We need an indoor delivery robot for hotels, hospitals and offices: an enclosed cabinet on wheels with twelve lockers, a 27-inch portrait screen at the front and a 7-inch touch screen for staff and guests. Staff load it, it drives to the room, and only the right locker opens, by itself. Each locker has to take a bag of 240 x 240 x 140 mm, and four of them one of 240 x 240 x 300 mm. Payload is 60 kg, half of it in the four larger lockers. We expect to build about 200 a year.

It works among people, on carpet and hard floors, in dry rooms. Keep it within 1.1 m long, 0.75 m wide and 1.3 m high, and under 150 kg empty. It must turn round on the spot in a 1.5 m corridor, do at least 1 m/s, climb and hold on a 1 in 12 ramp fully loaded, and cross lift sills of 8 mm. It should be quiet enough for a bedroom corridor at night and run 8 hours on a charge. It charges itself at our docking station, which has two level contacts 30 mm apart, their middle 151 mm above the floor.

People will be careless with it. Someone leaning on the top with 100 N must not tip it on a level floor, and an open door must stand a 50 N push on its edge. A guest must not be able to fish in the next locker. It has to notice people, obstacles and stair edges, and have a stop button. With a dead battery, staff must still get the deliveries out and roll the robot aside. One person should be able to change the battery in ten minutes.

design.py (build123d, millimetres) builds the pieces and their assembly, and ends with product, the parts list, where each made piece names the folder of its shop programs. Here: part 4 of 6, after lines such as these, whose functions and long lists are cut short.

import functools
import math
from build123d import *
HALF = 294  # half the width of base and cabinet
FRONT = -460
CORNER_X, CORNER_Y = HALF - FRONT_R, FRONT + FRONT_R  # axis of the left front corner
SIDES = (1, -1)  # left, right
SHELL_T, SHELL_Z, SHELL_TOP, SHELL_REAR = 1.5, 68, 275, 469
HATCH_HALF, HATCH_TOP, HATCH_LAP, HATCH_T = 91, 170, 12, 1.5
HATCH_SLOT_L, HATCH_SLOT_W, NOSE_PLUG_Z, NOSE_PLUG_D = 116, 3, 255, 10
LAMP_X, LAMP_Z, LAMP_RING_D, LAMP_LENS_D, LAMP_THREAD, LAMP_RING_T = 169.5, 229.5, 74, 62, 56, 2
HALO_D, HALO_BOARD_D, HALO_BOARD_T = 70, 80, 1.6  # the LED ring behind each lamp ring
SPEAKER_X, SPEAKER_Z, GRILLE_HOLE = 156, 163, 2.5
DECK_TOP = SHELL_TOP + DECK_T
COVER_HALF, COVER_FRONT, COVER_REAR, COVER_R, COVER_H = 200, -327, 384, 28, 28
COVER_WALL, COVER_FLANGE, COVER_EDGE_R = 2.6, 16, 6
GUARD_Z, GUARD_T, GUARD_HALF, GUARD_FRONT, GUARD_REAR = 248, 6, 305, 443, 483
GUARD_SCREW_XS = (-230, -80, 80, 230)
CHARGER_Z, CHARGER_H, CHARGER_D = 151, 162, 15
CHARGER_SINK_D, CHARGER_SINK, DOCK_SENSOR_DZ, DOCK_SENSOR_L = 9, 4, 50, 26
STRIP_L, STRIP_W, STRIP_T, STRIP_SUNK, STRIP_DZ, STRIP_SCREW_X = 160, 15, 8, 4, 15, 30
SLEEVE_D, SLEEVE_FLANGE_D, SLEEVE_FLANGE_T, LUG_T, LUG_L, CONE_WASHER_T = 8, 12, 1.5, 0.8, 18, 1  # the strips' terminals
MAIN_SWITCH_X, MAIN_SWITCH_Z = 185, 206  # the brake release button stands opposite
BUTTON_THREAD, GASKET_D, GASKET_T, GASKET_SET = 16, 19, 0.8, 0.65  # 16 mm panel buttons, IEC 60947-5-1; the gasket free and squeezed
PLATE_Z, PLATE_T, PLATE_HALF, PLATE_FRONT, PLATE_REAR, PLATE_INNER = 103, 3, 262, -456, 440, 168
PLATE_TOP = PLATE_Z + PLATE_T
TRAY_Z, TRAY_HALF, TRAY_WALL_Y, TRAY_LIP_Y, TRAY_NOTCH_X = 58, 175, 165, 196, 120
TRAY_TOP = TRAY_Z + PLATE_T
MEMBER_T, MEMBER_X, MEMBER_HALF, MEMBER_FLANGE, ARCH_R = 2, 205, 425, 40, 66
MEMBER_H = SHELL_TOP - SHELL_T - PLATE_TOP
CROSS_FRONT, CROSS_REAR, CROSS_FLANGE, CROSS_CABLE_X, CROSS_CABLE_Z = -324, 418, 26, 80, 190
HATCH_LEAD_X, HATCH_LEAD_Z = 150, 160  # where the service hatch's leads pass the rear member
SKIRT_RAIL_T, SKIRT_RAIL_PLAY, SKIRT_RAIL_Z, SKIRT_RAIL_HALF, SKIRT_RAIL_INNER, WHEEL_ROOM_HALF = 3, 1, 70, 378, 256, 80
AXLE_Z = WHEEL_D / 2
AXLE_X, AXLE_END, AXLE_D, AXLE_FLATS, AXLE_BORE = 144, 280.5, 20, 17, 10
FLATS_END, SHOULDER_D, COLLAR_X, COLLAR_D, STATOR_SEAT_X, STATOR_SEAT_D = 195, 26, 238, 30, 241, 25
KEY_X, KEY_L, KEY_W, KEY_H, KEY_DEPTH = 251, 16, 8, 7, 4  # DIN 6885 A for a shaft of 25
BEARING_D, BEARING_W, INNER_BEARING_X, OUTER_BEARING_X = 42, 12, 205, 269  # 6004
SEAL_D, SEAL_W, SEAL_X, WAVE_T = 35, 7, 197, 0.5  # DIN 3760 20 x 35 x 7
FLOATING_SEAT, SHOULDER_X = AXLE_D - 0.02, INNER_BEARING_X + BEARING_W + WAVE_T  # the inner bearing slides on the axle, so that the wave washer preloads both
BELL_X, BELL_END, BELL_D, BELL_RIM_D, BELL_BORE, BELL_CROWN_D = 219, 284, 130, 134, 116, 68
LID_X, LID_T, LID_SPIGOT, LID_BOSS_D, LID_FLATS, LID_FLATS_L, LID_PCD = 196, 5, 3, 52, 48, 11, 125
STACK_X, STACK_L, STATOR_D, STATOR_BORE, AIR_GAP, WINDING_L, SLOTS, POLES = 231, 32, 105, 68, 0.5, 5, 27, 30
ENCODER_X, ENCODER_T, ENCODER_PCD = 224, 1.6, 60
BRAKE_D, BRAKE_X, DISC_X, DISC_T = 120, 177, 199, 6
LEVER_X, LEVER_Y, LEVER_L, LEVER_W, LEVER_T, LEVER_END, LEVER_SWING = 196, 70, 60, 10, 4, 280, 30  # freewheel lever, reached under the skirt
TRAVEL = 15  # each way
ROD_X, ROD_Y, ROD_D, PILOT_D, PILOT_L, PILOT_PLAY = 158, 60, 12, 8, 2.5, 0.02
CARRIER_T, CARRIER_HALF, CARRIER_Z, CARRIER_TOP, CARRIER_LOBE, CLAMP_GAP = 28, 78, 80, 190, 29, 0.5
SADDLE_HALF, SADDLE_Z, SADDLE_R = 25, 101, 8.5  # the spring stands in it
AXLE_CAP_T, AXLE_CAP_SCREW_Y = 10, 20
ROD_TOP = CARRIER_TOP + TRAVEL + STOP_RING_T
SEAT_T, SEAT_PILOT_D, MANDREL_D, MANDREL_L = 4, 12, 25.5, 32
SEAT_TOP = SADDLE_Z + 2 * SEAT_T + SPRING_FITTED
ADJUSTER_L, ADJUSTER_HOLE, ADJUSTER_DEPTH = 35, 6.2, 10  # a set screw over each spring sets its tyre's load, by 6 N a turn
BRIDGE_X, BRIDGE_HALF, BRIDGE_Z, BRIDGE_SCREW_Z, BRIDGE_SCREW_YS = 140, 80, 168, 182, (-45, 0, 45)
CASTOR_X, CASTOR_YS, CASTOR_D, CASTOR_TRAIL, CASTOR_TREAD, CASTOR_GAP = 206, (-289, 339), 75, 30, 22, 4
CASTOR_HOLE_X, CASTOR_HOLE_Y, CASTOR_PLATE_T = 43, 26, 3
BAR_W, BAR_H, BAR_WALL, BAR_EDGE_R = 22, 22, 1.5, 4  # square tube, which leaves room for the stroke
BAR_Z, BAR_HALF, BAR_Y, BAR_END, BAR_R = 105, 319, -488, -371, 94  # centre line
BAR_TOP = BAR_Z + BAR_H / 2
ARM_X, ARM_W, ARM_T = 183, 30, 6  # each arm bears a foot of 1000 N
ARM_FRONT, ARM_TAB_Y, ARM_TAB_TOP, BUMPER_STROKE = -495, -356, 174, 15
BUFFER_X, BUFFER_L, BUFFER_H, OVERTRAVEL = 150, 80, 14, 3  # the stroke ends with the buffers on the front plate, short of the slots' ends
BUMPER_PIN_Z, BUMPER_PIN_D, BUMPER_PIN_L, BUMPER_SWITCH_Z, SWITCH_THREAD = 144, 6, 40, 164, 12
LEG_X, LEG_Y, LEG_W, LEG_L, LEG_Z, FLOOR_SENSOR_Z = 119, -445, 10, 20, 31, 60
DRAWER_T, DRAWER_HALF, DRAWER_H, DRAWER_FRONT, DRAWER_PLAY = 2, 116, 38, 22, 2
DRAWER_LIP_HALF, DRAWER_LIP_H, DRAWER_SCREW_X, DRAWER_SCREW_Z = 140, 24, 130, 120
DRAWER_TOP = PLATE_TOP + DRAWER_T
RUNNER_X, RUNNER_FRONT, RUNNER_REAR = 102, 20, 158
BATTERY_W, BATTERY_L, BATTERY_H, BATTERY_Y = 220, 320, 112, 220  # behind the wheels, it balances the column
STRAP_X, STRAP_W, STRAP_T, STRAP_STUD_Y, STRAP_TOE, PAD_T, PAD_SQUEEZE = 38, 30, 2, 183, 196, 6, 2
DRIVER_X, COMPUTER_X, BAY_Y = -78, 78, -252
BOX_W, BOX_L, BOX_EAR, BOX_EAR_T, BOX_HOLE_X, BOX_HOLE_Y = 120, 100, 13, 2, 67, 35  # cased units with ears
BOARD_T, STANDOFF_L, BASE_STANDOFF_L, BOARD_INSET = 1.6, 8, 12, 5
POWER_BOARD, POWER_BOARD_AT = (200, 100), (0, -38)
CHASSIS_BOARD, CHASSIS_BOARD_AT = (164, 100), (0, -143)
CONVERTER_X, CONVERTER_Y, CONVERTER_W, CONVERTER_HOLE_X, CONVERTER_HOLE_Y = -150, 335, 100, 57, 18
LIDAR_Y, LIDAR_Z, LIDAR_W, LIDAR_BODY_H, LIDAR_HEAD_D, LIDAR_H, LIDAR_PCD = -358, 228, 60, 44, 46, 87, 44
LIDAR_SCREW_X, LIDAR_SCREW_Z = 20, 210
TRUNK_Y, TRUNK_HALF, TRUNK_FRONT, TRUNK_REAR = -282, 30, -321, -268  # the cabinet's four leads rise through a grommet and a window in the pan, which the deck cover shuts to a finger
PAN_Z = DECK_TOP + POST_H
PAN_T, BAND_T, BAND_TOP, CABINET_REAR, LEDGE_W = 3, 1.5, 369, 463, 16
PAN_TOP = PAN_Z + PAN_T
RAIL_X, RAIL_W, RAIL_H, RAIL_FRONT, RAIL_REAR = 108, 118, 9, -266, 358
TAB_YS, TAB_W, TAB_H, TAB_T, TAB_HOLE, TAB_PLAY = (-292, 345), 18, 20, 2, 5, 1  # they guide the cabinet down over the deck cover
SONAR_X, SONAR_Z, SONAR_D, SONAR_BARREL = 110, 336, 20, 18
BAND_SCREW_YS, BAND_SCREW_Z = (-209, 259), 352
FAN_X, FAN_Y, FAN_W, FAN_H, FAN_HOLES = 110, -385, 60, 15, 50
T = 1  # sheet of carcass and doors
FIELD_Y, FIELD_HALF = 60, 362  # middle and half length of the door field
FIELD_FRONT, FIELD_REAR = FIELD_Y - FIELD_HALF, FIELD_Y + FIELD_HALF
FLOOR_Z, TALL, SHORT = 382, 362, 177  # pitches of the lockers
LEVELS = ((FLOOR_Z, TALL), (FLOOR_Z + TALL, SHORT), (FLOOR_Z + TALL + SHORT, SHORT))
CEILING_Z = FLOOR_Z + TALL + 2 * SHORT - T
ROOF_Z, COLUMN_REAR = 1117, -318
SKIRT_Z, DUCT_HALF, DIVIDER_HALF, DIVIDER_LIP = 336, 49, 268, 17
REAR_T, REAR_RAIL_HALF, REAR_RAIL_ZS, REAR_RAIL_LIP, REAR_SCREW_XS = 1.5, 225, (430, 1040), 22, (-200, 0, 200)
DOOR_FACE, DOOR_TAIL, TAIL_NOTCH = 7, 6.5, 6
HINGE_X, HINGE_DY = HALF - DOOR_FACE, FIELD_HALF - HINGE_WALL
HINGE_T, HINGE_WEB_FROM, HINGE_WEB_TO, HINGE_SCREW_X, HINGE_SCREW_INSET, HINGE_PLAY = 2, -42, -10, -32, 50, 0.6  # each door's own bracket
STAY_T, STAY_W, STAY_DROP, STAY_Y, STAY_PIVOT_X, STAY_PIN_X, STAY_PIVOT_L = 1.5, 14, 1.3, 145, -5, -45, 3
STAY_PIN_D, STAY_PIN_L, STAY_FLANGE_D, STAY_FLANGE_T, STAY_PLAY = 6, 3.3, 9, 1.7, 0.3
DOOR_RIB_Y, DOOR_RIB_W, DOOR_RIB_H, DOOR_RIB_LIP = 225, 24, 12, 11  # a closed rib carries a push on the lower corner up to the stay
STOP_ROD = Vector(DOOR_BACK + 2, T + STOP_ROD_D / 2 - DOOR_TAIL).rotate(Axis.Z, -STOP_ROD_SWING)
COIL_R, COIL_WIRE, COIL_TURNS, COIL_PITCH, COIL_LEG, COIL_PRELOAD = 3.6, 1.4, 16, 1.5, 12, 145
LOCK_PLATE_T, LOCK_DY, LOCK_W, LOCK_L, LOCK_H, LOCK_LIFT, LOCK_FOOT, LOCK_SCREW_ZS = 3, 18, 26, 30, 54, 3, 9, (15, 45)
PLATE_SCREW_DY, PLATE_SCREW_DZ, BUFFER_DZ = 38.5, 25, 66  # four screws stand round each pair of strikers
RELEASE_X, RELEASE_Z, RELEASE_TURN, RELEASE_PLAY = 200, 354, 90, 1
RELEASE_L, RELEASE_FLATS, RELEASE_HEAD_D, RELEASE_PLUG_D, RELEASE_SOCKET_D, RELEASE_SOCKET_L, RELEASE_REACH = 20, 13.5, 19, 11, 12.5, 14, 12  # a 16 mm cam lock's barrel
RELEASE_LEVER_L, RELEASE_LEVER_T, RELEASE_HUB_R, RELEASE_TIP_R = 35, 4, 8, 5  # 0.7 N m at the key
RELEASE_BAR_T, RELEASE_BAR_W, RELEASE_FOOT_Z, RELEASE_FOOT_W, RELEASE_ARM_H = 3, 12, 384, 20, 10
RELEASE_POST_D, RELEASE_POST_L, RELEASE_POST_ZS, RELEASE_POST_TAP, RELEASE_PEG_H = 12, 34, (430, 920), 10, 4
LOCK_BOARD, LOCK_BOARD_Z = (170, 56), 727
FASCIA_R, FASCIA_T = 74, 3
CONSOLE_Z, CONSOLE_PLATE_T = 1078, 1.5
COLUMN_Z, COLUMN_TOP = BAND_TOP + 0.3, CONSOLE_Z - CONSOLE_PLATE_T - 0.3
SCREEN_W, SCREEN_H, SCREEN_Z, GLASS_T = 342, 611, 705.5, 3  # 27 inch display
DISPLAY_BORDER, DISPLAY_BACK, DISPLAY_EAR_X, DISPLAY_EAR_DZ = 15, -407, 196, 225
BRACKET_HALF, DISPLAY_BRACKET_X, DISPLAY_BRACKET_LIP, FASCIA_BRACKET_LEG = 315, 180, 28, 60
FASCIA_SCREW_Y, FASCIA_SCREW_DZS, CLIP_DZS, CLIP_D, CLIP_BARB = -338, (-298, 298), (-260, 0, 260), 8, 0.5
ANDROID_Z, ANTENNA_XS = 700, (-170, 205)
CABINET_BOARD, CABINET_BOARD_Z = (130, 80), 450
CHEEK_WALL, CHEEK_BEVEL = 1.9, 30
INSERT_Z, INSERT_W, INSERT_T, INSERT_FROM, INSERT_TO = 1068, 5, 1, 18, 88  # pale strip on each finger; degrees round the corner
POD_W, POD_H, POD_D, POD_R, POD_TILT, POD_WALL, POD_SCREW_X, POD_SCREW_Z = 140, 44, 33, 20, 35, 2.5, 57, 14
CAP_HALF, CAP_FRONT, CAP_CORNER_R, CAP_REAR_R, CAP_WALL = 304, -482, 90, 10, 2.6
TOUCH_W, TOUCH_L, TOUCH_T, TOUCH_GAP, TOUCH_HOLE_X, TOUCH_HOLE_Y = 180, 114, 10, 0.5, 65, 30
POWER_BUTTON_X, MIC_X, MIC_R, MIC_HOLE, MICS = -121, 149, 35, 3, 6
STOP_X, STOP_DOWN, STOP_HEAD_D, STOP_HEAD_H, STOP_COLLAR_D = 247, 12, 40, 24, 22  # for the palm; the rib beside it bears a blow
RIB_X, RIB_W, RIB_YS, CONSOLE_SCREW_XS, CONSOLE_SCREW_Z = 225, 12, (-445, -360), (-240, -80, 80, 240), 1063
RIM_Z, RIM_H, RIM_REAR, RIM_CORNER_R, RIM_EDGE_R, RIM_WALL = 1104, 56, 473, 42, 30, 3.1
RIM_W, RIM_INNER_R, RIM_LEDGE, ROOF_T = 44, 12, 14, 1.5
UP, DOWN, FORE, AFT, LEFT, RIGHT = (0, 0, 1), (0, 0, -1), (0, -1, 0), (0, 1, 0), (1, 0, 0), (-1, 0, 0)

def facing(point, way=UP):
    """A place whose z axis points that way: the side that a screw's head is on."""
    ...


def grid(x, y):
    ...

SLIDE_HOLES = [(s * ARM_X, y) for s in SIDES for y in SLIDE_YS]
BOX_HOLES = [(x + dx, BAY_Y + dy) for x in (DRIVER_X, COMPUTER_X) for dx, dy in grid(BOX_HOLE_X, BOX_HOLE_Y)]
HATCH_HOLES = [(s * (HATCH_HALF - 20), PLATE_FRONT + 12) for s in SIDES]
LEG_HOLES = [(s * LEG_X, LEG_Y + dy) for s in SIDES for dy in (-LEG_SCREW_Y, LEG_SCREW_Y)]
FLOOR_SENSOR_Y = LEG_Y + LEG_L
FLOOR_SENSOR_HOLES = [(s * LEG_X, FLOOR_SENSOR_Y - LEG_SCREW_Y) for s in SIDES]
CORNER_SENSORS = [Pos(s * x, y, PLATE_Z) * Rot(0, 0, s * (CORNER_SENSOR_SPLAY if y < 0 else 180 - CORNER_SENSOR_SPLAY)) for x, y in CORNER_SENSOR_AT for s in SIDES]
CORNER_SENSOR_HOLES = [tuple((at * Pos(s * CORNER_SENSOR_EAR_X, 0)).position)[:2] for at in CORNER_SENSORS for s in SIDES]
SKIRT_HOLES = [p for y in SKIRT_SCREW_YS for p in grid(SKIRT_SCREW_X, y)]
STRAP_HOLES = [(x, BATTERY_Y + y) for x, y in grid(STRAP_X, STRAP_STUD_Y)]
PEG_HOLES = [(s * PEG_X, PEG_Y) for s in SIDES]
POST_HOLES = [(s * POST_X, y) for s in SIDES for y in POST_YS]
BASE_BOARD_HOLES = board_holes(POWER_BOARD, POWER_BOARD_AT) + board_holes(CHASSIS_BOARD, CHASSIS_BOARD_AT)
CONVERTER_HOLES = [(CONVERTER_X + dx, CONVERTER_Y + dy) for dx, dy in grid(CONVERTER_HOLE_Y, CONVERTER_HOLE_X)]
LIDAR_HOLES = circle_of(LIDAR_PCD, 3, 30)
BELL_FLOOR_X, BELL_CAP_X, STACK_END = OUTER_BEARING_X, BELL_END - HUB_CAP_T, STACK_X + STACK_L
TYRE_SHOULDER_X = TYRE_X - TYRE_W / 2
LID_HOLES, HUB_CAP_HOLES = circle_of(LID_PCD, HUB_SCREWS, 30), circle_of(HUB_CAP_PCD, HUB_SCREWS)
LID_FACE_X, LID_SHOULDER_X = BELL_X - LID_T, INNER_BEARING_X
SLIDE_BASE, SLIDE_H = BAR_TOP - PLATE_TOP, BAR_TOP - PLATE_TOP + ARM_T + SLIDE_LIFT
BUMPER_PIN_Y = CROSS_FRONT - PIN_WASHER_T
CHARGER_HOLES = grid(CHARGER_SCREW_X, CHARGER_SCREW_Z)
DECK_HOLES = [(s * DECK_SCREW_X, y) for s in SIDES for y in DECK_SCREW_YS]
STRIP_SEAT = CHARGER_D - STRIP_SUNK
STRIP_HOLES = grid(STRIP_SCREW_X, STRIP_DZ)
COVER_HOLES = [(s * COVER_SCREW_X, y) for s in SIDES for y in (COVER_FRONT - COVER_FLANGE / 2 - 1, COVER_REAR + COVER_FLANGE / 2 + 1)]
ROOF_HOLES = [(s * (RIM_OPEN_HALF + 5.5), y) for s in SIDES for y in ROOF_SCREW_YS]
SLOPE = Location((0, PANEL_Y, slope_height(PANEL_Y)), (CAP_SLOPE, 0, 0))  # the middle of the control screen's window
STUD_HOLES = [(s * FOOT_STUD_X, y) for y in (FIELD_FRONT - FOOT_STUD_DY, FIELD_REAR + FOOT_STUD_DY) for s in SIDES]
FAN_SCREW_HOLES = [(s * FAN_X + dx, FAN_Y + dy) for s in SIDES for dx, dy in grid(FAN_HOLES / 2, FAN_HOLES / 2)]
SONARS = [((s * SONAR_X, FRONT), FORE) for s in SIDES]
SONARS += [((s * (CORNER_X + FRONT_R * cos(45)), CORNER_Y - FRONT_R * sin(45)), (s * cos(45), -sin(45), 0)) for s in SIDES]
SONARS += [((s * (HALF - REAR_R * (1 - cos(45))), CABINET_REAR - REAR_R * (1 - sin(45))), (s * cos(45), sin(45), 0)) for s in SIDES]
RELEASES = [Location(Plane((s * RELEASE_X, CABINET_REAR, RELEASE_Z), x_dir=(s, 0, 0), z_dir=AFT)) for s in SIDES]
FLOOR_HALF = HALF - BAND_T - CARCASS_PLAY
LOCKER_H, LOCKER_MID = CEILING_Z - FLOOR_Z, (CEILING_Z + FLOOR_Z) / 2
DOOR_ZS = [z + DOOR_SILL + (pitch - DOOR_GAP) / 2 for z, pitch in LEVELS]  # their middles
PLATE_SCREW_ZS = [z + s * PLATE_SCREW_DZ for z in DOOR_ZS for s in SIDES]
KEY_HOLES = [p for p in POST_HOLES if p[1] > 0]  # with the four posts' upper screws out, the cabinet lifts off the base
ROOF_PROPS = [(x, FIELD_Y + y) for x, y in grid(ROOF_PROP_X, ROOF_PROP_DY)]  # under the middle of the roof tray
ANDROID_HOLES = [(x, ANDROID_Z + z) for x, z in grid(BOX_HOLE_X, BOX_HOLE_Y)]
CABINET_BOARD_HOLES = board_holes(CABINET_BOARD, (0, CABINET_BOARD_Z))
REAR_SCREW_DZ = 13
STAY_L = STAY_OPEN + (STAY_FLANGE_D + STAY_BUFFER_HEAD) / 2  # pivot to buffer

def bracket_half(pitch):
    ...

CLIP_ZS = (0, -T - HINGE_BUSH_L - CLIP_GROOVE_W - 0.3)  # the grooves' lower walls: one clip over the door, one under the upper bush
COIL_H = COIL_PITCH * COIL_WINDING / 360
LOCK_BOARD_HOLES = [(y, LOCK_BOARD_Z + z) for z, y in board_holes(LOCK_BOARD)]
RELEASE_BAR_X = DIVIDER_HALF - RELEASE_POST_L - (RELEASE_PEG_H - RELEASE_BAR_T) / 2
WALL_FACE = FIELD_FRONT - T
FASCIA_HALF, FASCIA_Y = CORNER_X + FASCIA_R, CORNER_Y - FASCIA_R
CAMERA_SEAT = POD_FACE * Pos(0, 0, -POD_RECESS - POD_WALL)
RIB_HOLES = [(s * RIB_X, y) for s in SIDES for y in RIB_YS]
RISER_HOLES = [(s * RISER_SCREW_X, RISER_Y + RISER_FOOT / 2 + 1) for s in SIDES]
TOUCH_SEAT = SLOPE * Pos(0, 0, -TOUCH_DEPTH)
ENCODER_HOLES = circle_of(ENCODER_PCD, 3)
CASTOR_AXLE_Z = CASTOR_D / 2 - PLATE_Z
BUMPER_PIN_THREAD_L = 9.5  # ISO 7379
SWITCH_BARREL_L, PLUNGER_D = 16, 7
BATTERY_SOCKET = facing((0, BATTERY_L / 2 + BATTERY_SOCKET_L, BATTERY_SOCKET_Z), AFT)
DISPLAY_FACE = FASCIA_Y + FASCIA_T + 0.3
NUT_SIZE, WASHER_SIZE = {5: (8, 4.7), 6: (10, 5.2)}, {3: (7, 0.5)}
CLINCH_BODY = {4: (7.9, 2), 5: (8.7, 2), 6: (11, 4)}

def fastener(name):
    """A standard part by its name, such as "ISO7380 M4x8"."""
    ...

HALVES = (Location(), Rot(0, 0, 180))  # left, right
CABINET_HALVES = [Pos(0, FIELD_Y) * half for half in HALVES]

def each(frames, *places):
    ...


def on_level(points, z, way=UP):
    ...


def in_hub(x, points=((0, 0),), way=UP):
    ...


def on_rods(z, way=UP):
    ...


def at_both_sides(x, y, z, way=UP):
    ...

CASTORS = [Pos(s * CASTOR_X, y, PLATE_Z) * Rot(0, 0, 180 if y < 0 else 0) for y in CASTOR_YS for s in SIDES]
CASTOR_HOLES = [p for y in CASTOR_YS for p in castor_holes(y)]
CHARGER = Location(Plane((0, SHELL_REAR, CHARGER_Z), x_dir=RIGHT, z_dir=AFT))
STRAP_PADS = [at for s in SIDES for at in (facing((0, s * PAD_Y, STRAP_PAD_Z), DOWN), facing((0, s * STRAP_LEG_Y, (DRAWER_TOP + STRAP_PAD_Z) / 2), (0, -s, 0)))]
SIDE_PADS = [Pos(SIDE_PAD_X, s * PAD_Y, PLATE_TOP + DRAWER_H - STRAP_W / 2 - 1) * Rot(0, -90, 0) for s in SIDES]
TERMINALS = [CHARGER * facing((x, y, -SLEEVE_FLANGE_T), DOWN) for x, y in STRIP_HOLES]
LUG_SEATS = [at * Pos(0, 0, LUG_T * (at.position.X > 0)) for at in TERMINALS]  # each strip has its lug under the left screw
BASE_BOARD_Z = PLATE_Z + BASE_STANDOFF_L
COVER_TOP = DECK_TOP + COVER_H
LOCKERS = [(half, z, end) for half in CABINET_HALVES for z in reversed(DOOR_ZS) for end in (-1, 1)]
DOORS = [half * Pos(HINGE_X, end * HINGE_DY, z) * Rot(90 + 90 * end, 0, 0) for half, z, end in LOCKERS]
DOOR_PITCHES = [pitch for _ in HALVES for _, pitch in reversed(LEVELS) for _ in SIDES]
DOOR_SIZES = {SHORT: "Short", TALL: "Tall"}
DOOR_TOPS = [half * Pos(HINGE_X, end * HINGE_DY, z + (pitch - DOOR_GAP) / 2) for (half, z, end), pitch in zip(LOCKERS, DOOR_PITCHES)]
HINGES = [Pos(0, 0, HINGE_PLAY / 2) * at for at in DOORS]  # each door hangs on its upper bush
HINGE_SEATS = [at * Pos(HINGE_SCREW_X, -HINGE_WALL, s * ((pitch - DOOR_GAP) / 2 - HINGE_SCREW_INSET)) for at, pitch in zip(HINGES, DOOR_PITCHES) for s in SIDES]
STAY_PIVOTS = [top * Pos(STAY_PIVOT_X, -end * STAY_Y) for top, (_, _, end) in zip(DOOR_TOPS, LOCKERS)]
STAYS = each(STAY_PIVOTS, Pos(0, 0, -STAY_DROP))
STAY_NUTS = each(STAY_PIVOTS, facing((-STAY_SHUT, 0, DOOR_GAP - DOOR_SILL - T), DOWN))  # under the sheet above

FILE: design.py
STAY_PINS = each(STAY_NUTS, Pos(0, 0, CLINCH_BODY[4][1]))
LOCKS = [half * Pos(DIVIDER_HALF, end * LOCK_DY, z) for half, z, end in LOCKERS]
LOCK_BOARD_X = DIVIDER_HALF + LOCK_PLATE_T - STANDOFF_L
PLATE_HOLES = [(s * PLATE_SCREW_DY, z) for s in SIDES for z in PLATE_SCREW_ZS]
REAR_HOLES = [(x, z + REAR_SCREW_DZ) for z in REAR_RAIL_ZS for x in REAR_SCREW_XS]
DISPLAY_HOLES = [(x, SCREEN_Z + z) for x, z in grid(DISPLAY_EAR_X, DISPLAY_EAR_DZ)]
CONSOLE = Pos(0, 0, CONSOLE_Z)
PANEL = CONSOLE * SLOPE
POD = Pos(0, FASCIA_Y, COLUMN_TOP)
BUTTONS = (facing((MAIN_SWITCH_X, SHELL_REAR, MAIN_SWITCH_Z), AFT), PANEL * Pos(POWER_BUTTON_X, 0), PANEL * Pos(STOP_X, -STOP_DOWN),
           facing((-MAIN_SWITCH_X, SHELL_REAR, MAIN_SWITCH_Z), AFT))
TURNED_OVER = (Location(), Rot(0, 180, 0))
MOTOR_CLAMPS, BRAKE_CLAMPS = at_both_sides(154, -182, PLATE_TOP), at_both_sides(183, 205, PLATE_TOP)
LOOM_CLAMPS = at_both_sides(180, 0, ROD_TOP + PLATE_T)  # they keep the rear leads beside the battery's way out
COLUMN_CLAMPS = [facing((x, WALL_FACE, z), FORE) for x, z in ((0, 550), (0, 930), (110, 700), (110, 980))]
INSERTS = [Pos(s * CORNER_X, CORNER_Y, INSERT_Z) * over for s, over in zip(SIDES, TURNED_OVER)]

AT = {
    # chassis
    "Battery tray": [Pos(0, 0, TRAY_Z)],
    "Front plate": [Pos(0, 0, PLATE_Z)],
    "Rear plate": [Pos(0, 0, PLATE_Z)],
    "Side member": each(HALVES, Pos(MEMBER_X, 0, PLATE_TOP)),
    "Cross member": [Pos(0, CROSS_FRONT, PLATE_TOP)],
    "Rear member": [Pos(0, CROSS_REAR, PLATE_TOP)],
    "Castor nut": on_level(CASTOR_HOLES, PLATE_TOP),
    "Deck nut": on_level(DECK_HOLES, PLATE_TOP + MEMBER_H - MEMBER_T, DOWN),
    "Bumper pin nut": at_both_sides(ARM_X, CROSS_FRONT + MEMBER_T, BUMPER_PIN_Z, AFT),
    "Plate nut M5": on_level(SLIDE_HOLES, PLATE_Z, DOWN),
    "Plate nut M4": on_level(BOX_HOLES + SKIRT_HOLES, PLATE_Z, DOWN),
    "Lidar bracket nut": at_both_sides(LIDAR_SCREW_X, CROSS_FRONT + MEMBER_T, LIDAR_SCREW_Z, AFT),
    "Chassis grommet": at_both_sides(CROSS_CABLE_X, CROSS_FRONT, CROSS_CABLE_Z, FORE) + at_both_sides(MAIN_SWITCH_X, CROSS_REAR, MAIN_SWITCH_Z, FORE)
    + [facing((HATCH_LEAD_X, CROSS_REAR, HATCH_LEAD_Z), FORE)],
    "Skirt rail": each(HALVES, Pos(0, 0, PLATE_TOP)),
    "Skirt rail screw, thread lock": on_level(SKIRT_HOLES, PLATE_TOP + SKIRT_RAIL_T),
    # castors
    "Castor plate": CASTORS,
    "Castor fork": CASTORS,
    "Castor wheels": each(CASTORS, Pos(0, CASTOR_TRAIL, CASTOR_AXLE_Z) * Rot(0, 90, 0)),
    "Castor screw, thread lock": on_level(CASTOR_HOLES, PLATE_Z - CASTOR_PLATE_T, DOWN),
    # suspension
    "Guide rod": on_rods(TRAY_TOP),
    "Rod washer": on_rods(TRAY_Z, DOWN) + on_rods(ROD_TOP + PLATE_T),
    "Rod foot screw, thread lock": on_rods(TRAY_Z - 1, DOWN),
    "Stop ring": on_rods(TRAY_TOP) + on_rods(CARRIER_TOP + TRAVEL),
    "Wheel carrier": each(HALVES, Pos(ROD_X, 0, AXLE_Z)),
    "Carrier bush": on_rods(CARRIER_TOP, DOWN) + on_rods(CARRIER_Z),
    "Suspension spring": at_both_sides(ROD_X, 0, SADDLE_Z + SEAT_T),
    "Spring seat": at_both_sides(ROD_X, 0, SADDLE_Z) + at_both_sides(ROD_X, 0, SEAT_TOP, DOWN),
    "Adjuster clinch nut": at_both_sides(ROD_X, 0, ROD_TOP, DOWN),
    "Adjuster screw": at_both_sides(ROD_X, 0, SEAT_TOP + PILOT_L - ADJUSTER_DEPTH + ADJUSTER_L),
    "Adjuster lock nut": at_both_sides(ROD_X, 0, ROD_TOP + PLATE_T),
    "Spring bridge": each(HALVES, Pos(MEMBER_X, 0, ROD_TOP)),
    "Bridge nut": each(HALVES, *[facing((MEMBER_X - PLATE_T, y, BRIDGE_SCREW_Z), RIGHT) for y in BRIDGE_SCREW_YS]),
    "Rod head screw, thread lock": on_rods(ROD_TOP + PLATE_T + 1),
    "Bridge screw, thread lock": each(HALVES, *[facing((MEMBER_X + MEMBER_T, y, BRIDGE_SCREW_Z), LEFT) for y in BRIDGE_SCREW_YS]),
    "Axle cap": each(HALVES, facing((ROD_X, 0, AXLE_Z - AXLE_FLATS / 2), DOWN)),
    "Axle cap screw, thread lock": each(HALVES, *on_level([(ROD_X, s * AXLE_CAP_SCREW_Y) for s in SIDES], AXLE_Z - AXLE_FLATS / 2 - AXLE_CAP_T, DOWN)),
    # hub motors
    "Axle": in_hub(AXLE_X),
    "Lead seal": in_hub(AXLE_X),
    "Stator key": each(HALVES, Pos(KEY_X, 0, AXLE_Z + STATOR_SEAT_D / 2 - KEY_DEPTH)),
    "Motor stator": in_hub(STACK_X),
    "Encoder board": in_hub(ENCODER_X),
    "Encoder screw": in_hub(ENCODER_X, ENCODER_HOLES, DOWN),
    "Bearing inner ring": in_hub(INNER_BEARING_X) + in_hub(OUTER_BEARING_X),
    "Bearing outer ring": in_hub(INNER_BEARING_X) + in_hub(OUTER_BEARING_X),
    "Hub bell": in_hub(BELL_X),
    "Motor rotor": in_hub(STACK_X),
    "Hub cap": in_hub(BELL_CAP_X),
    "Hub cap screw": in_hub(BELL_END, HUB_CAP_HOLES),
    "Tyre": in_hub(TYRE_SHOULDER_X),
    "Hub lid": in_hub(LID_X),
    "Hub lid screw, thread lock": in_hub(LID_FACE_X, LID_HOLES, DOWN),
    "Wave washer": in_hub(SHOULDER_X - WAVE_T),
    "Hub seal": in_hub(SEAL_X),
    "Encoder magnet": in_hub(BELL_X),
    "Brake": in_hub(AXLE_X + CARRIER_T),
    "Brake disc": in_hub(DISC_X),
    "Brake lever": in_hub(LEVER_X, [(0, LEVER_Y)]),
    # bumper and nose
    "Bumper bar": [Pos(0, BAR_Y, BAR_Z)],
    "Bumper hoop": [Pos(0, BAR_Y, BAR_TOP)],
    "Bumper arm": at_both_sides(ARM_X, ARM_TAB_Y, BAR_TOP),
    "Bar plug": [Location(Plane((s * BAR_HALF, BAR_END, BAR_Z), x_dir=LEFT, z_dir=AFT)) for s in SIDES],
    "Bumper buffer": at_both_sides(BUFFER_X, BAR_Y + BAR_W / 2, BAR_Z, AFT),
    "Bumper slide": on_level(SLIDE_HOLES, PLATE_TOP),
    "Slide washer": on_level(SLIDE_HOLES, PLATE_TOP + SLIDE_H),
    "Slide screw, nylon patch": on_level(SLIDE_HOLES, PLATE_TOP + SLIDE_H + 1),
    "Bumper pin washer": at_both_sides(ARM_X, CROSS_FRONT, BUMPER_PIN_Z, FORE),
    "Bumper spring": at_both_sides(ARM_X, BUMPER_PIN_Y, BUMPER_PIN_Z, FORE),
    "Bumper pin": at_both_sides(ARM_X, BUMPER_PIN_Y, BUMPER_PIN_Z, FORE),
    "Bumper switch": [Pos(s * ARM_X, CROSS_FRONT + MEMBER_T, BUMPER_SWITCH_Z) * Rot(90, 0, 0) for s in SIDES],
    "Switch plunger": at_both_sides(ARM_X, CROSS_FRONT + MEMBER_T, BUMPER_SWITCH_Z, FORE),
    "Switch nut": at_both_sides(ARM_X, CROSS_FRONT, BUMPER_SWITCH_Z, FORE),
    "Front hatch": [Pos(0, 0, PLATE_TOP)],
    "Hatch nut": on_level(HATCH_HOLES, PLATE_TOP + HATCH_T),
    "Hatch screw": on_level(HATCH_HOLES, PLATE_Z, DOWN),
    "Sensor leg": at_both_sides(LEG_X, LEG_Y, PLATE_Z),
    "Floor sensor": at_both_sides(LEG_X, FLOOR_SENSOR_Y, PLATE_Z),
    "Leg screw": on_level(LEG_HOLES + FLOOR_SENSOR_HOLES, PLATE_TOP),
    "Corner floor sensor": CORNER_SENSORS,
    "Corner sensor screw, nylon patch": on_level(CORNER_SENSOR_HOLES, PLATE_Z - BOX_EAR_T, DOWN),
    # supply and electronics
    "Drawer runner": at_both_sides(RUNNER_X, 0, TRAY_TOP),
    "Drawer peg, thread lock": on_level(PEG_HOLES, PLATE_TOP),
    "Drawer": [Pos(0, 0, PLATE_TOP)],
    "Drawer nut": at_both_sides(DRAWER_SCREW_X, CROSS_REAR, DRAWER_SCREW_Z, FORE),
    "Drawer screw": at_both_sides(DRAWER_SCREW_X, CROSS_REAR + MEMBER_T + DRAWER_T, DRAWER_SCREW_Z, AFT),
    "Battery": [Pos(0, BATTERY_Y, DRAWER_TOP)],
    "Battery plug": [Pos(0, BATTERY_Y, DRAWER_TOP) * BATTERY_SOCKET],
    "Battery pad": each([Pos(s * STRAP_X, BATTERY_Y) for s in SIDES], *STRAP_PADS) + each([Pos(0, BATTERY_Y) * half for half in HALVES], *SIDE_PADS),
    "Battery strap": at_both_sides(STRAP_X, BATTERY_Y, DRAWER_TOP),
    "Strap stud": on_level(STRAP_HOLES, PLATE_TOP),
    "Strap nut": on_level(STRAP_HOLES, DRAWER_TOP + STRAP_T),
    "Motor driver": [Pos(DRIVER_X, BAY_Y, PLATE_TOP) * HALVES[1]],
    "Navigation computer": [Pos(COMPUTER_X, BAY_Y, PLATE_TOP) * HALVES[1]],
    "Case screw, thread lock": on_level(BOX_HOLES, PLATE_TOP + BOX_EAR_T),
    "Tray standoff": on_level(BASE_BOARD_HOLES + CONVERTER_HOLES, PLATE_Z),
    "Power board": [Pos(*POWER_BOARD_AT, BASE_BOARD_Z) * HALVES[1]],  # battery plug and fuses toward the hatch
    "Chassis board": [Pos(*CHASSIS_BOARD_AT, BASE_BOARD_Z)],
    "Base board screw": on_level(BASE_BOARD_HOLES, BASE_BOARD_Z + BOARD_T),
    "Converter": [Pos(CONVERTER_X, CONVERTER_Y, BASE_BOARD_Z) * Rot(0, 0, -90)],
    "Converter screw": on_level(CONVERTER_HOLES, BASE_BOARD_Z + BOX_EAR_T),
    "Lidar bracket": [Pos(0, LIDAR_Y, LIDAR_Z)],
    "Lidar": [Pos(0, LIDAR_Y, LIDAR_Z)],
    "Lidar screw": on_level([(x, LIDAR_Y + y) for x, y in LIDAR_HOLES], LIDAR_Z - PLATE_T, DOWN),
    "Lidar bracket screw": at_both_sides(LIDAR_SCREW_X, CROSS_FRONT - PLATE_T, LIDAR_SCREW_Z, FORE),
    "Cable clamp": MOTOR_CLAMPS + BRAKE_CLAMPS + LOOM_CLAMPS + COLUMN_CLAMPS,
    # base shell
    "Base shell": [Pos(0, 0, SHELL_Z)],
    "Shell top": [Pos(0, 0, SHELL_TOP - SHELL_T)],
    "Lamp ring": at_both_sides(LAMP_X, FRONT, LAMP_Z, FORE),
    "Headlamp": at_both_sides(LAMP_X, FRONT - LAMP_RING_T, LAMP_Z, FORE),
    "LED ring": at_both_sides(LAMP_X, FRONT + SHELL_T, LAMP_Z, FORE),
    "Lamp nut": at_both_sides(LAMP_X, FRONT + SHELL_T + HALO_BOARD_T, LAMP_Z, AFT),
    "Nose plug": [facing((0, FRONT, NOSE_PLUG_Z), FORE)],
    "Speaker": at_both_sides(SPEAKER_X, FRONT + SHELL_T, SPEAKER_Z, FORE),
    "Rear guard": [Pos(0, SHELL_REAR, GUARD_Z)],
    "Guard screw": [facing((x, SHELL_REAR - SHELL_T, GUARD_Z + GUARD_T / 2), FORE) for x in GUARD_SCREW_XS],
    "Charging block": [CHARGER],
    "Charging block nut": each([CHARGER], *on_level(CHARGER_HOLES, -SHELL_T, DOWN)),
    "Charging block screw": each([CHARGER], *on_level(CHARGER_HOLES, CHARGER_D - CHARGER_SINK)),
    "Charging strip": [CHARGER * Pos(0, s * STRIP_DZ, STRIP_SEAT) for s in SIDES],
    "Strip sleeve": each([CHARGER], *on_level(STRIP_HOLES, 0)),
    "Ring lug": [at * Rot(0, 0, 180) for at in TERMINALS if at.position.X > 0],
    "Strip washer": LUG_SEATS,
    "Strip screw, nylon patch": each(LUG_SEATS, Pos(0, 0, CONE_WASHER_T)),
    "Dock sensor": [CHARGER * Pos(0, DOCK_SENSOR_DZ, CHARGER_D)],
    "Dock sensor nut": [CHARGER * facing((0, DOCK_SENSOR_DZ, 0), DOWN)],
    "Main switch": [BUTTONS[0] * Pos(0, 0, GASKET_SET)],
    "Brake release button": [BUTTONS[3] * Pos(0, 0, GASKET_SET)],
    "Button gasket": [at * Pos(0, 0, (GASKET_SET - GASKET_T) / 2) for at in BUTTONS],
    "Button nut": [at * facing((0, 0, -panel), DOWN) for at, panel in zip(BUTTONS, (SHELL_T, CAP_WALL, CAP_WALL, SHELL_T))],
    # deck
    "Deck": [Pos(0, 0, SHELL_TOP)],
    "Deck screw": on_level(DECK_HOLES, DECK_TOP),
    "Cabinet post": on_level(POST_HOLES, DECK_TOP),
    "Post foot screw, thread lock": on_level(POST_HOLES, SHELL_TOP, DOWN),
    "Cover nut": on_level(COVER_HOLES, SHELL_TOP, DOWN),
    "Deck cover": [Pos(0, 0, DECK_TOP)],
    "Cover screw": on_level(COVER_HOLES, DECK_TOP + COVER_WALL),
    "Cover grommet": [Pos(0, TRUNK_Y, COVER_TOP)],
    # cabinet pan
    "Cabinet pan": [Pos(0, 0, PAN_Z)],
    "Pan rail": at_both_sides(RAIL_X, (RAIL_FRONT + RAIL_REAR) / 2, PAN_Z - RAIL_H),
    "Pan tab": [Pos(s * (COVER_HALF + TAB_PLAY), y, PAN_Z) * half for y in TAB_YS for s, half in zip(SIDES, HALVES)],
    "Sensor band": [Pos(0, 0, PAN_Z)],
    "Band ledge": [Pos(0, 0, BAND_TOP - PAN_T)],
    "Pan stud": on_level(STUD_HOLES, PAN_Z),
    "Post head screw, thread lock": on_level(POST_HOLES, PAN_TOP),
    "Fan": at_both_sides(FAN_X, FAN_Y, PAN_TOP),
    "Fan screw": on_level(FAN_SCREW_HOLES, PAN_Z, DOWN),
    "Ultrasonic sensor": [facing((*at, SONAR_Z), way) for at, way in SONARS],
    # locker carcass
    "Locker floor": [Pos(0, FIELD_Y, FLOOR_Z) * TURNED_OVER[1]],
    "Floor grommet": [Pos(0, FIELD_Y, FLOOR_Z)],
    "Floor plug": on_level(KEY_HOLES, FLOOR_Z),
    "Band nut": [p for y in BAND_SCREW_YS for p in at_both_sides(FLOOR_HALF - T, y, BAND_SCREW_Z, RIGHT)],
    "Band shim": [p for y in BAND_SCREW_YS for p in at_both_sides(FLOOR_HALF, y, BAND_SCREW_Z, LEFT)],
    "Band screw": [p for y in BAND_SCREW_YS for p in at_both_sides(HALF, y, BAND_SCREW_Z, LEFT)],
    "Centre wall": each(CABINET_HALVES, Pos(0, -(FIELD_HALF + DUCT_HALF) / 2, LOCKER_MID)),
    "Divider": each(CABINET_HALVES, Pos(0, -DUCT_HALF, LOCKER_MID) * Rot(-90, 0, 0)),
    "Lock plate nut": each(CABINET_HALVES, *[facing((DIVIDER_HALF - T, y, z), RIGHT) for y, z in PLATE_HOLES]),
    "Left hinged shelf": each(CABINET_HALVES, *[Pos(0, 0, z) for z, _ in LEVELS[1:]]),
    "Right hinged shelf": each(CABINET_HALVES, *[Pos(0, 0, z) for z, _ in LEVELS[1:]]),
    "Front wall": [Pos(0, FIELD_FRONT, PAN_TOP)],
    "Rear wall": [Pos(0, FIELD_REAR, PAN_TOP) * HALVES[1]],
    "Foot nut": on_level(STUD_HOLES, PAN_TOP + T),
    "Locker ceiling": [Pos(0, FIELD_Y, CEILING_Z)],
    "Roof standoff": on_level(ROOF_HOLES + ROOF_PROPS, CEILING_Z),
    "Rear rail": [Pos(0, FIELD_REAR + T, z) for z in REAR_RAIL_ZS],
    "Rear panel nut": [facing((x, CABINET_REAR - REAR_T - T, z), FORE) for x, z in REAR_HOLES],
    "Rear panel": [Pos(0, CABINET_REAR, COLUMN_Z)],
    "Rear panel screw": [facing((x, CABINET_REAR, z), AFT) for x, z in REAR_HOLES],
    "Roof tray": [Pos(0, 0, ROOF_Z)],
    "Roof rim": [Pos(0, 0, RIM_Z)],
    "Roof screw": on_level(ROOF_HOLES, ROOF_Z + ROOF_T + RIM_WALL),
    # locks and doors
    "Lock plate": each(CABINET_HALVES, Pos(DIVIDER_HALF, 0, LOCKER_MID)),
    "Lock plate screw": each(CABINET_HALVES, *[facing((DIVIDER_HALF + LOCK_PLATE_T, y, z), LEFT) for y, z in PLATE_HOLES]),
    "Lock": LOCKS,
    "Lock bolt": LOCKS,
    "Latch guard": each(CABINET_HALVES, *[Pos(DIVIDER_HALF + LOCK_PLATE_T, 0, z) for z in reversed(DOOR_ZS)]),
    "Lock screw": each(LOCKS, *[facing((LOCK_PLATE_T, 0, z), LEFT) for z in LOCK_SCREW_ZS]),
    "Lock board standoff": each(CABINET_HALVES, *[facing((DIVIDER_HALF + LOCK_PLATE_T, y, z), RIGHT) for y, z in LOCK_BOARD_HOLES]),
    "Lock board": each(CABINET_HALVES, Location(Plane((LOCK_BOARD_X, 0, LOCK_BOARD_Z), x_dir=UP, z_dir=RIGHT))),
    "Lock board screw": each(CABINET_HALVES, *[facing((LOCK_BOARD_X - BOARD_T, y, z), RIGHT) for y, z in LOCK_BOARD_HOLES]),
    "Door buffer": each(CABINET_HALVES, *[facing((DIVIDER_HALF + LOCK_PLATE_T, 0, z + s * BUFFER_DZ), RIGHT) for z in reversed(DOOR_ZS) for s in SIDES]),
    **{f"{size} {piece}": [at for at, own in zip(places, DOOR_PITCHES) if own == pitch] for pitch, size in DOOR_SIZES.items()
       for piece, places in (("door", DOORS), ("door rib", each(DOORS, Pos(DOOR_FACE - T, DOOR_RIB_Y))), ("hinge bracket", HINGES), ("stop rod", each(HINGES, Pos(STOP_ROD))), ("hinge rod", DOOR_TOPS))},
    "Striker": each(DOORS, Pos(DOOR_FACE - T, HINGE_DY - LOCK_DY, 0)),
    "Hinge bush": [at * facing((0, 0, s * bracket_half(pitch)), (0, 0, s)) for at, pitch in zip(HINGES, DOOR_PITCHES) for s in SIDES],

    "Door spring": [Pos(0, 0, HINGE_T + (COIL_H + COIL_WIRE + 0.1) / 2 - bracket_half(pitch)) * at for at, pitch in zip(HINGES, DOOR_PITCHES)],  # it stands on the lower bush
    "Hinge clip": each(DOOR_TOPS, *[Pos(0, 0, z) for z in CLIP_ZS]),
    "Hinge nut": each(HINGE_SEATS, facing((0, -T, 0), FORE)),
    "Hinge screw, nylon patch": each(HINGE_SEATS, facing((0, HINGE_T, 0), AFT)),
    "Door stay": STAYS,
    "Stay buffer": each(STAYS, Pos(-STAY_L, 0)),
    "Stay pivot": each(STAY_PIVOTS, facing((0, 0, 0), DOWN)),
    "Stay pivot washer": each(STAY_PIVOTS, facing((0, 0, -STAY_PIVOT_L), DOWN)),
    "Stay pivot screw, thread lock": each(STAY_PIVOTS, facing((0, 0, -STAY_PIVOT_L - WASHER_SIZE[3][1]), DOWN)),
    "Stay nut": STAY_NUTS,
    "Stay pin": STAY_PINS,
    "Stay pin screw, thread lock": each(STAY_PINS, Pos(0, 0, STAY_PIN_L + STAY_FLANGE_T)),
    # keyed release
    "Release lock": RELEASES,
    "Release plug": RELEASES,
    "Release lock nut": each(RELEASES, facing((0, 0, -BAND_T), DOWN)),
    "Release shaft": each(RELEASES, Pos(0, 0, RELEASE_REACH - RELEASE_L - RELEASE_SOCKET_L - RELEASE_PLAY / 2)),
    "Release lever": each(RELEASES, Pos(0, 0, FIELD_Y - CABINET_REAR)),
    "Release lug": at_both_sides(RELEASE_X, FIELD_Y - RELEASE_LEVER_T / 2 - RELEASE_PLAY / 2, RELEASE_Z),
    "Release post": each(CABINET_HALVES, *[facing((DIVIDER_HALF, 0, z), RIGHT) for z in RELEASE_POST_ZS]),
    "Release peg, thread lock": each(CABINET_HALVES, *[facing((DIVIDER_HALF - RELEASE_POST_L, 0, z), RIGHT) for z in RELEASE_POST_ZS]),
    "Release bar": each(CABINET_HALVES, Pos(RELEASE_BAR_X, 0, RELEASE_FOOT_Z)),
    # front column
    "Display bracket": [Pos(s * DISPLAY_BRACKET_X, WALL_FACE, SCREEN_Z) * over for s, over in zip(SIDES, TURNED_OVER)],
    "Fascia bracket": [Pos(s * (FASCIA_HALF - FASCIA_T), WALL_FACE, SCREEN_Z) * over for s, over in zip(SIDES, TURNED_OVER)],
    "Display nut": [facing((x, DISPLAY_BACK + T, z), AFT) for x, z in DISPLAY_HOLES],
    "Display screw": [facing((x, DISPLAY_BACK - BOX_EAR_T, z), FORE) for x, z in DISPLAY_HOLES],
    "Main display": [Pos(0, DISPLAY_BACK, SCREEN_Z) * Rot(90, 0, 0)],
    "Cover glass": [Pos(0, DISPLAY_FACE, SCREEN_Z) * Rot(90, 0, 0)],
    "Android standoff": [facing((x, FIELD_FRONT, z), FORE) for x, z in ANDROID_HOLES],
    "Android computer": [Pos(0, FIELD_FRONT - STANDOFF_L, ANDROID_Z) * Rot(90, 0, 0)],
    "Android screw": [facing((x, FIELD_FRONT - STANDOFF_L - BOX_EAR_T, z), FORE) for x, z in ANDROID_HOLES],
    "Cabinet board standoff": [facing((x, FIELD_FRONT, z), FORE) for x, z in CABINET_BOARD_HOLES],
    "Cabinet board": [Pos(0, FIELD_FRONT - STANDOFF_L, CABINET_BOARD_Z) * Rot(90, 0, 0)],
    "Cabinet board screw": [facing((x, FIELD_FRONT - STANDOFF_L - BOARD_T, z), FORE) for x, z in CABINET_BOARD_HOLES],
    "Fascia": [Pos(0, 0, COLUMN_Z)],
    "Fascia nut": [p for dz in FASCIA_SCREW_DZS for p in at_both_sides(FASCIA_HALF - FASCIA_T - T, FASCIA_SCREW_Y, SCREEN_Z + dz, RIGHT)],
    "Fascia screw, nylon patch": [p for dz in FASCIA_SCREW_DZS for p in at_both_sides(FASCIA_HALF, FASCIA_SCREW_Y, SCREEN_Z + dz, LEFT)],
    "Camera pod": [POD],
    "Pod insert": at_both_sides(POD_SCREW_X, FASCIA_Y, COLUMN_TOP - POD_SCREW_Z, AFT),
    "Pod screw": at_both_sides(POD_SCREW_X, FASCIA_Y + FASCIA_T, COLUMN_TOP - POD_SCREW_Z, AFT),
    "Depth camera": [POD * CAMERA_SEAT],
    "Left cheek": [Pos(CORNER_X, CORNER_Y, COLUMN_Z)],
    "Right cheek": [Pos(-CORNER_X, CORNER_Y, COLUMN_Z)],
    "Mounting tape": INSERTS,
    "Corner insert": INSERTS,
    "Cheek clip": [p for dz in CLIP_DZS for p in at_both_sides(HALF - CHEEK_WALL, FASCIA_SCREW_Y, SCREEN_Z + dz, LEFT)],
    # console
    "Emergency stop button": [BUTTONS[2] * Pos(0, 0, GASKET_SET)],
    "Console": [CONSOLE],
    "Console plate": [CONSOLE],
    "Console nut": [facing((x, FIELD_FRONT, CONSOLE_SCREW_Z), AFT) for x in CONSOLE_SCREW_XS],
    "Console screw": [facing((x, WALL_FACE - CONSOLE_PLATE_T, CONSOLE_SCREW_Z), FORE) for x in CONSOLE_SCREW_XS],
    "Console rib": at_both_sides(RIB_X, sum(RIB_YS) / 2, CONSOLE_Z),
    "Rib insert": on_level(RIB_HOLES, CONSOLE_Z, DOWN),
    "Rib screw": on_level(RIB_HOLES, CONSOLE_Z - CONSOLE_PLATE_T, DOWN),
    "Screen bracket": [CONSOLE],
    "Screen bracket nut": on_level(RISER_HOLES, CONSOLE_Z - CONSOLE_PLATE_T, DOWN),
    "Screen bracket screw": on_level(RISER_HOLES, CONSOLE_Z + CONSOLE_PLATE_T),
    "Control screen": [CONSOLE * TOUCH_SEAT],
    "Control screen screw": each([CONSOLE * TOUCH_SEAT], *on_level(grid(TOUCH_HOLE_X, TOUCH_HOLE_Y), -CONSOLE_PLATE_T, DOWN)),
    "Power button": [BUTTONS[1] * Pos(0, 0, GASKET_SET)],
    "Microphone ring": [PANEL * facing((MIC_X, 0, -CAP_WALL), DOWN)],
    "Antenna": [PANEL * facing((x, 0, -CAP_WALL), DOWN) for x in ANTENNA_XS],
}

# Standard fasteners by their use
FASTENERS = {
    "ISO4762 M3x12": ["Hub lid screw, thread lock"],
    "ISO4762 M5x12": ["Rod foot screw, thread lock", "Rod head screw, thread lock"],
    "ISO4762 M6x12": ["Castor screw, thread lock", "Bridge screw, thread lock"],
    "ISO4762 M6x25": ["Axle cap screw, thread lock"],
    "ISO4762 M8x16": ["Post foot screw, thread lock", "Post head screw, thread lock"],
    "ISO10642 M3x8": ["Hub cap screw"],
    "ISO4026 M6x35": ["Adjuster screw"],
    "ISO4032 M6": ["Adjuster lock nut"],
    "ISO7089 M3": ["Stay pivot washer"],
    "ISO7380 M3x4": ["Stay pivot screw, thread lock"],
    "ISO7380 M3x6": ["Corner sensor screw, nylon patch", "Encoder screw", "Base board screw", "Lock board screw", "Cabinet board screw", "Converter screw", "Android screw", "Control screen screw"],
    "ISO7380 M3x8": ["Lidar screw", "Guard screw", "Lock screw"],
    "ISO7380 M3x12": ["Roof screw"],
    "ISO7380 M4x8": ["Hatch screw", "Case screw, thread lock", "Drawer screw", "Lidar bracket screw", "Hinge screw, nylon patch", "Band screw", "Rear panel screw", "Lock plate screw",
                     "Display screw", "Fascia screw, nylon patch", "Console screw", "Rib screw", "Screen bracket screw", "Stay pin screw, thread lock"],
    "ISO7380 M4x10": ["Leg screw", "Cover screw", "Fan screw", "Pod screw", "Skirt rail screw, thread lock"],
    "ISO7380 M4x16": ["Charging block screw"],
    "ISO7380 M4x20": ["Strip screw, nylon patch"],
    "ISO7380 M5x12": ["Deck screw"],
    "ISO7380 M5x25": ["Slide screw, nylon patch"],
    "ISO7040 M5": ["Foot nut", "Strap nut"],
    "CLINCH M4": ["Plate nut M4", "Lidar bracket nut", "Hatch nut", "Drawer nut", "Charging block nut", "Cover nut", "Band nut", "Lock plate nut", "Hinge nut", "Rear panel nut",
                  "Display nut", "Fascia nut", "Console nut", "Screen bracket nut", "Stay nut"],
    "CLINCH M5": ["Plate nut M5", "Deck nut", "Bumper pin nut"],
    "CLINCH M6": ["Castor nut", "Bridge nut", "Adjuster clinch nut"],
    "STANDOFF M3x3": ["Stay pivot"],
    "STANDOFF M3x8": ["Lock board standoff", "Android standoff", "Cabinet board standoff"],
    "STANDOFF M3x12": ["Tray standoff"],
    "STANDOFF M3x20": ["Roof standoff"],
    "STUD M5x12": ["Pan stud", "Strap stud"],
    "INSERT M4x8": ["Pod insert", "Rib insert"],
}
STANDARD = {use: name for name, uses in FASTENERS.items() for use in uses}


def copies(name, piece=None):
    """Every copy of a piece in its place; standard fasteners are found by their use."""
    piece = piece or fastener(STANDARD[name])
    return [place * piece for place in AT[name]]


# ================================================================ words for the product
def named(piece, which=slice(None)):
    return [f"{piece}-{k}" for k in range(1, len(AT[piece]) + 1)][which]


def on_side(piece, side):
    """The copies of a piece on the left (1) or the right (-1)."""
    return [name for name, at in zip(named(piece), AT[piece]) if at.position.X * side > 0]


def place_of(copy):
    piece, _, number = copy.rpartition("-")
    return AT[piece][int(number) - 1]


def point(place, local=(0, 0, 0)):
    return [round(v, 3) for v in (place * Pos(local)).position]


def direction(place, local=UP):
    return [round(v, 5) + 0 for v in (place * Pos(local)).position - place.position]


def nearest(piece, to):
    """The copy of a piece that stands nearest to a point."""
    return min(named(piece), key=lambda copy: (place_of(copy).position - Vector(to)).length)


def join(kind, pieces, hosts):
    """Joins each copy of a piece to the nearest copy of its host."""
    return [[copy, nearest(host, place_of(copy).position), kind] for piece in pieces.split("; ") for copy in named(piece) for host in hosts.split("; ")]


def put(what, way=UP, travel=60, **more):
    return {"put": named(what) if what in tuple(AT) else [what] if isinstance(what, str) else what, "from": list(way), "travel": travel, **more}


def fit(what, travel=25, sign=1):
    """Steps that bring copies in along their own axes; those that come from the same side go in together."""
    ways = {}
    for copy in named(what) if isinstance(what, str) else what:
        ways.setdefault(tuple(direction(place_of(copy), (0, 0, sign))), []).append(copy)
    return [put(batch, way, travel) for way, batch in ways.items()]


def built_aside(name, steps, way=UP, travel=80, **more):
    return [{"group": name, "steps": steps}, put("@" + name, way, travel, **more)]


def made(piece, material, finish, **more):
    return {piece: {"folder": piece.lower().replace(" ", "_"), "material": material, "finish": finish, **more}}


def bought(piece, name, finish, grams, material="steel", **more):
    return {piece: {"bought": name, "finish": finish, "grams": grams, "material": material, **more}}


def thread(d, start, end, male=False, pitch=None):
    return {"male": male, "d": d, "pitch": pitch or {3: 0.5, 4: 0.7, 5: 0.8}[d], "from": list(start), "to": list(end)}


def tapped(points, d, z0, z1):
    return [thread(d, (x, y, z0), (x, y, z1)) for x, y in points]


BLACK, WHITE, GREY = "#1b1b1d paint", "#f2f2f2 paint", "#a9abad paint"
BLACK_PLASTIC, WHITE_PLASTIC = "#19191b plastic", "#f2f2f2 plastic"
S235, S355, DC01, AL5052, AL6061 = "mild steel S235", "structural steel S355", "steel DC01", "aluminium 5052-H32", "aluminium 6061-T6"
MOTOR = "frameless outer-rotor brushless hub motor 24 V 250 W, 12 N m, air gap 105 x 32"
# The pair holds 320 N at the floor. A slope of 5 degrees asks 170 N loaded; the empty robot's rear castors would lift at 330 N.
BRAKE = "spring-applied brake 12 N m, 24 V 20 W, with latching freewheel lever and its switch"
CASTOR = "twin-wheel swivel castor 75 mm, plate, 100 kg"
LOCK = "solenoid bolt lock 12 V 0.6 A in a closed case, spring return, with position sensor, door switch and release tail"
RELEASE_LOCK = "quarter-turn key lock 16 x 20, keyed alike, with a socket for an 8 mm shaft with a flat"
LIMIT_SWITCH = "long-travel plunger switch M12, trips at 2 mm, 14 mm overtravel, 1 NC and 1 NO, 24 V 5 A"
BUTTON_THREADS = [thread(BUTTON_THREAD, (0, 0, 0), (0, 0, -14), True, 1)]

PIECES = {
    **{name: entry for material, finish, names in (
        (S235, BLACK, ("Battery tray", "Front plate", "Rear plate", "Cross member", "Rear member", "Battery strap", "Drawer runner", "Lidar bracket", "Bumper bar", "Bumper hoop", "Lock plate", "Release post")),
        (S355, BLACK, ("Side member", "Spring bridge", "Axle cap", "Bumper arm")),
        (S355, WHITE, ("Short door", "Tall door")),
        (S235, WHITE, ("Short hinge bracket", "Tall hinge bracket", "Short stop rod", "Tall stop rod")),
        (S235, "zinc steel", ("Release bar", "Release shaft", "Release lever")),
        (DC01, BLACK, ("Front hatch", "Latch guard")),
        (DC01, WHITE, ("Locker floor", "Locker ceiling", "Front wall", "Rear wall", "Centre wall", "Divider", "Left hinged shelf", "Right hinged shelf", "Rear rail",
                       "Display bracket", "Fascia bracket", "Striker", "Short door rib", "Tall door rib", "Release lug")),
        (AL5052, BLACK, ("Base shell", "Shell top", "Deck", "Rear guard", "Cabinet pan", "Pan rail", "Console plate", "Screen bracket")),
        (AL5052, WHITE, ("Sensor band", "Band ledge", "Rear panel")),
        (AL5052, GREY, ("Roof tray",)),
        (AL5052, "aluminium", ("Drawer", "Pan tab", "Skirt rail")),
        (AL6061, BLACK, ("Cabinet post", "Sensor leg", "Wheel carrier", "Hub bell", "Hub lid", "Hub cap")),
        ("ABS", BLACK_PLASTIC, ("Deck cover", "Roof rim", "Console", "Fascia", "Console rib")),
        ("ABS V0", BLACK_PLASTIC, ("Charging block",)),
        ("ABS", WHITE_PLASTIC, ("Left cheek", "Right cheek")),
        ("PA12", BLACK_PLASTIC, ("Camera pod",)),
        ("acrylic", "#ffffff plastic", ("Lamp ring", "Corner insert")),
        ("acetal (POM)", WHITE_PLASTIC, ("Bumper slide", "Spring seat")),
        ("rubber", "black rubber", ("Stop ring",)),
        ("foam", "black rubber", ("Battery pad",)),
        ("steel C45", "steel", ("Axle",)),
        ("hardened shaft steel", "steel", ("Guide rod",)),
        ("stainless steel 304", "stainless steel", ("Short hinge rod", "Tall hinge rod", "Door stay")),
        ("brass C360", "brass", ("Stay pin",)),
        ("spring steel", "steel", ("Suspension spring", "Bumper spring", "Door spring")),
        ("brass C360", "nickel", ("Charging strip", "Strip sleeve")),
        ("FR4", "green plastic", ("Power board", "Chassis board", "Cabinet board", "Lock board")),
    ) for piece in names for name, entry in made(piece, material, finish).items()},
    **{use: {"bought": name} for use, name in STANDARD.items()},
    **{use: {"bought": STANDARD[use], "finish": "blackened steel"} for use in (
        "Band screw", "Roof screw", "Deck screw", "Cover screw", "Fan screw", "Castor screw, thread lock", "Rod foot screw, thread lock", "Axle cap screw, thread lock", "Hub cap screw", "Charging block screw")},
    "Bearing inner ring": {"bought": "BEARING 6004"},
    "Bearing outer ring": {"bought": "BEARING 6004"},
    "Door buffer": {"bought": "FOOT 10x3"},
    "Hinge clip": {"bought": "DIN6799 3.2"},
    **bought("Motor stator", MOTOR, "copper", 1350, threads=tapped(ENCODER_HOLES, 3, ENCODER_X + ENCODER_T - STACK_X, ENCODER_X + ENCODER_T - STACK_X + 7)),
    **bought("Motor rotor", MOTOR, "steel", 420),
    **bought("Encoder board", "Hall and magnetic encoder board, 4096 counts, 5 V", "green plastic", 12, "FR4"),
    **bought("Encoder magnet", "multipole encoder ring 52 x 44 x 4", "dark grey plastic", 10, "ferrite"),
    **bought("Stator key", "parallel key DIN 6885 A 8 x 7 x 16", "steel", 6),
    **bought("Tyre", "solid polyurethane tyre 150 x 44, bore 130", "black rubber", 230, "TPU"),
    **bought("Hub seal", "radial lip seal DIN 3760 20 x 35 x 7", "black rubber", 9, "rubber NBR"),
    **bought("Wave washer", "bearing preload wave washer for a shaft of 20", "steel", 0.5, "spring steel", flexible=True),  # drawn flat, at its fitted height
    **bought("Lead seal", "two-hole sealing insert 13.8 x 8, for cables of 5.5 and 3", "black rubber", 1, "rubber NBR"),
    **bought("Cable clamp", "self-adhesive cable clamp 20 mm, opens by hand", BLACK_PLASTIC, 2, "PA6"),
    **bought("Brake", BRAKE, "blackened steel", 1550),
    **bought("Brake disc", BRAKE, "dark grey plastic", 110),
    **bought("Brake lever", BRAKE, BLACK, 75),
    **bought("Carrier bush", "linear ball bush 12 x 21 x 30, standard, 410 N", "ground steel", 32, "bearing steel"),
    **bought("Castor plate", CASTOR, "blackened steel", 290),
    **bought("Castor fork", CASTOR, "blackened steel", 330),
    **bought("Castor wheels", CASTOR, "black rubber", 210, "TPU"),
    **bought("Bar plug", "tube plug 22 x 22", BLACK_PLASTIC, 3, "LDPE"),
    **bought("Slide washer", "large or penny washer ISO7093 M5, 15 x 1, zinc steel", "zinc steel", 1.2),
    **bought("Bumper pin washer", "large or penny washer ISO7093 M5, 15 x 1, zinc steel", "zinc steel", 1.2),
    **bought("Rod washer", "large or penny washer ISO7093 M5, 15 x 1, zinc steel", "zinc steel", 1.2),
    **bought("Band shim", "slotted shim 12 x 20 x 1 for M4, stainless", "stainless steel", 1.6, "stainless steel 304"),
    **bought("Bumper buffer", "self-adhesive polyurethane buffer 80 x 14 x 6, 90 Shore A", "black rubber", 8, "TPU"),
    **bought("Drawer peg, thread lock", "flat-headed shoulder screw DIN 923 M5 x 2.5", "zinc steel", 4, threads=[thread(5, (0, 0, 0), (0, 0, -7), True)]),
    **bought("Release peg, thread lock", "flat-headed shoulder screw DIN 923 M5 x 4", "zinc steel", 4, threads=[thread(5, (0, 0, 0), (0, 0, -7), True)]),
    **bought("Stay buffer", "push-in rubber buffer for a 12 mm hole, 1.5 mm panel, head 14", "black rubber", 0.6, "rubber NBR"),
    **bought("Bumper pin", "shoulder screw 6 x 40, M5, ISO 7379, 12.9", "blackened steel", 12, threads=[thread(5, (0, 0, 0), (0, 0, -BUMPER_PIN_THREAD_L), True)]),
    **bought("Bumper switch", LIMIT_SWITCH, "dark grey plastic", 35, "bakelite", threads=[thread(SWITCH_THREAD, (0, 0, 0), (0, 0, SWITCH_BARREL_L), True, 1)]),
    **bought("Switch plunger", LIMIT_SWITCH, WHITE_PLASTIC, 2, "acetal (POM)"),
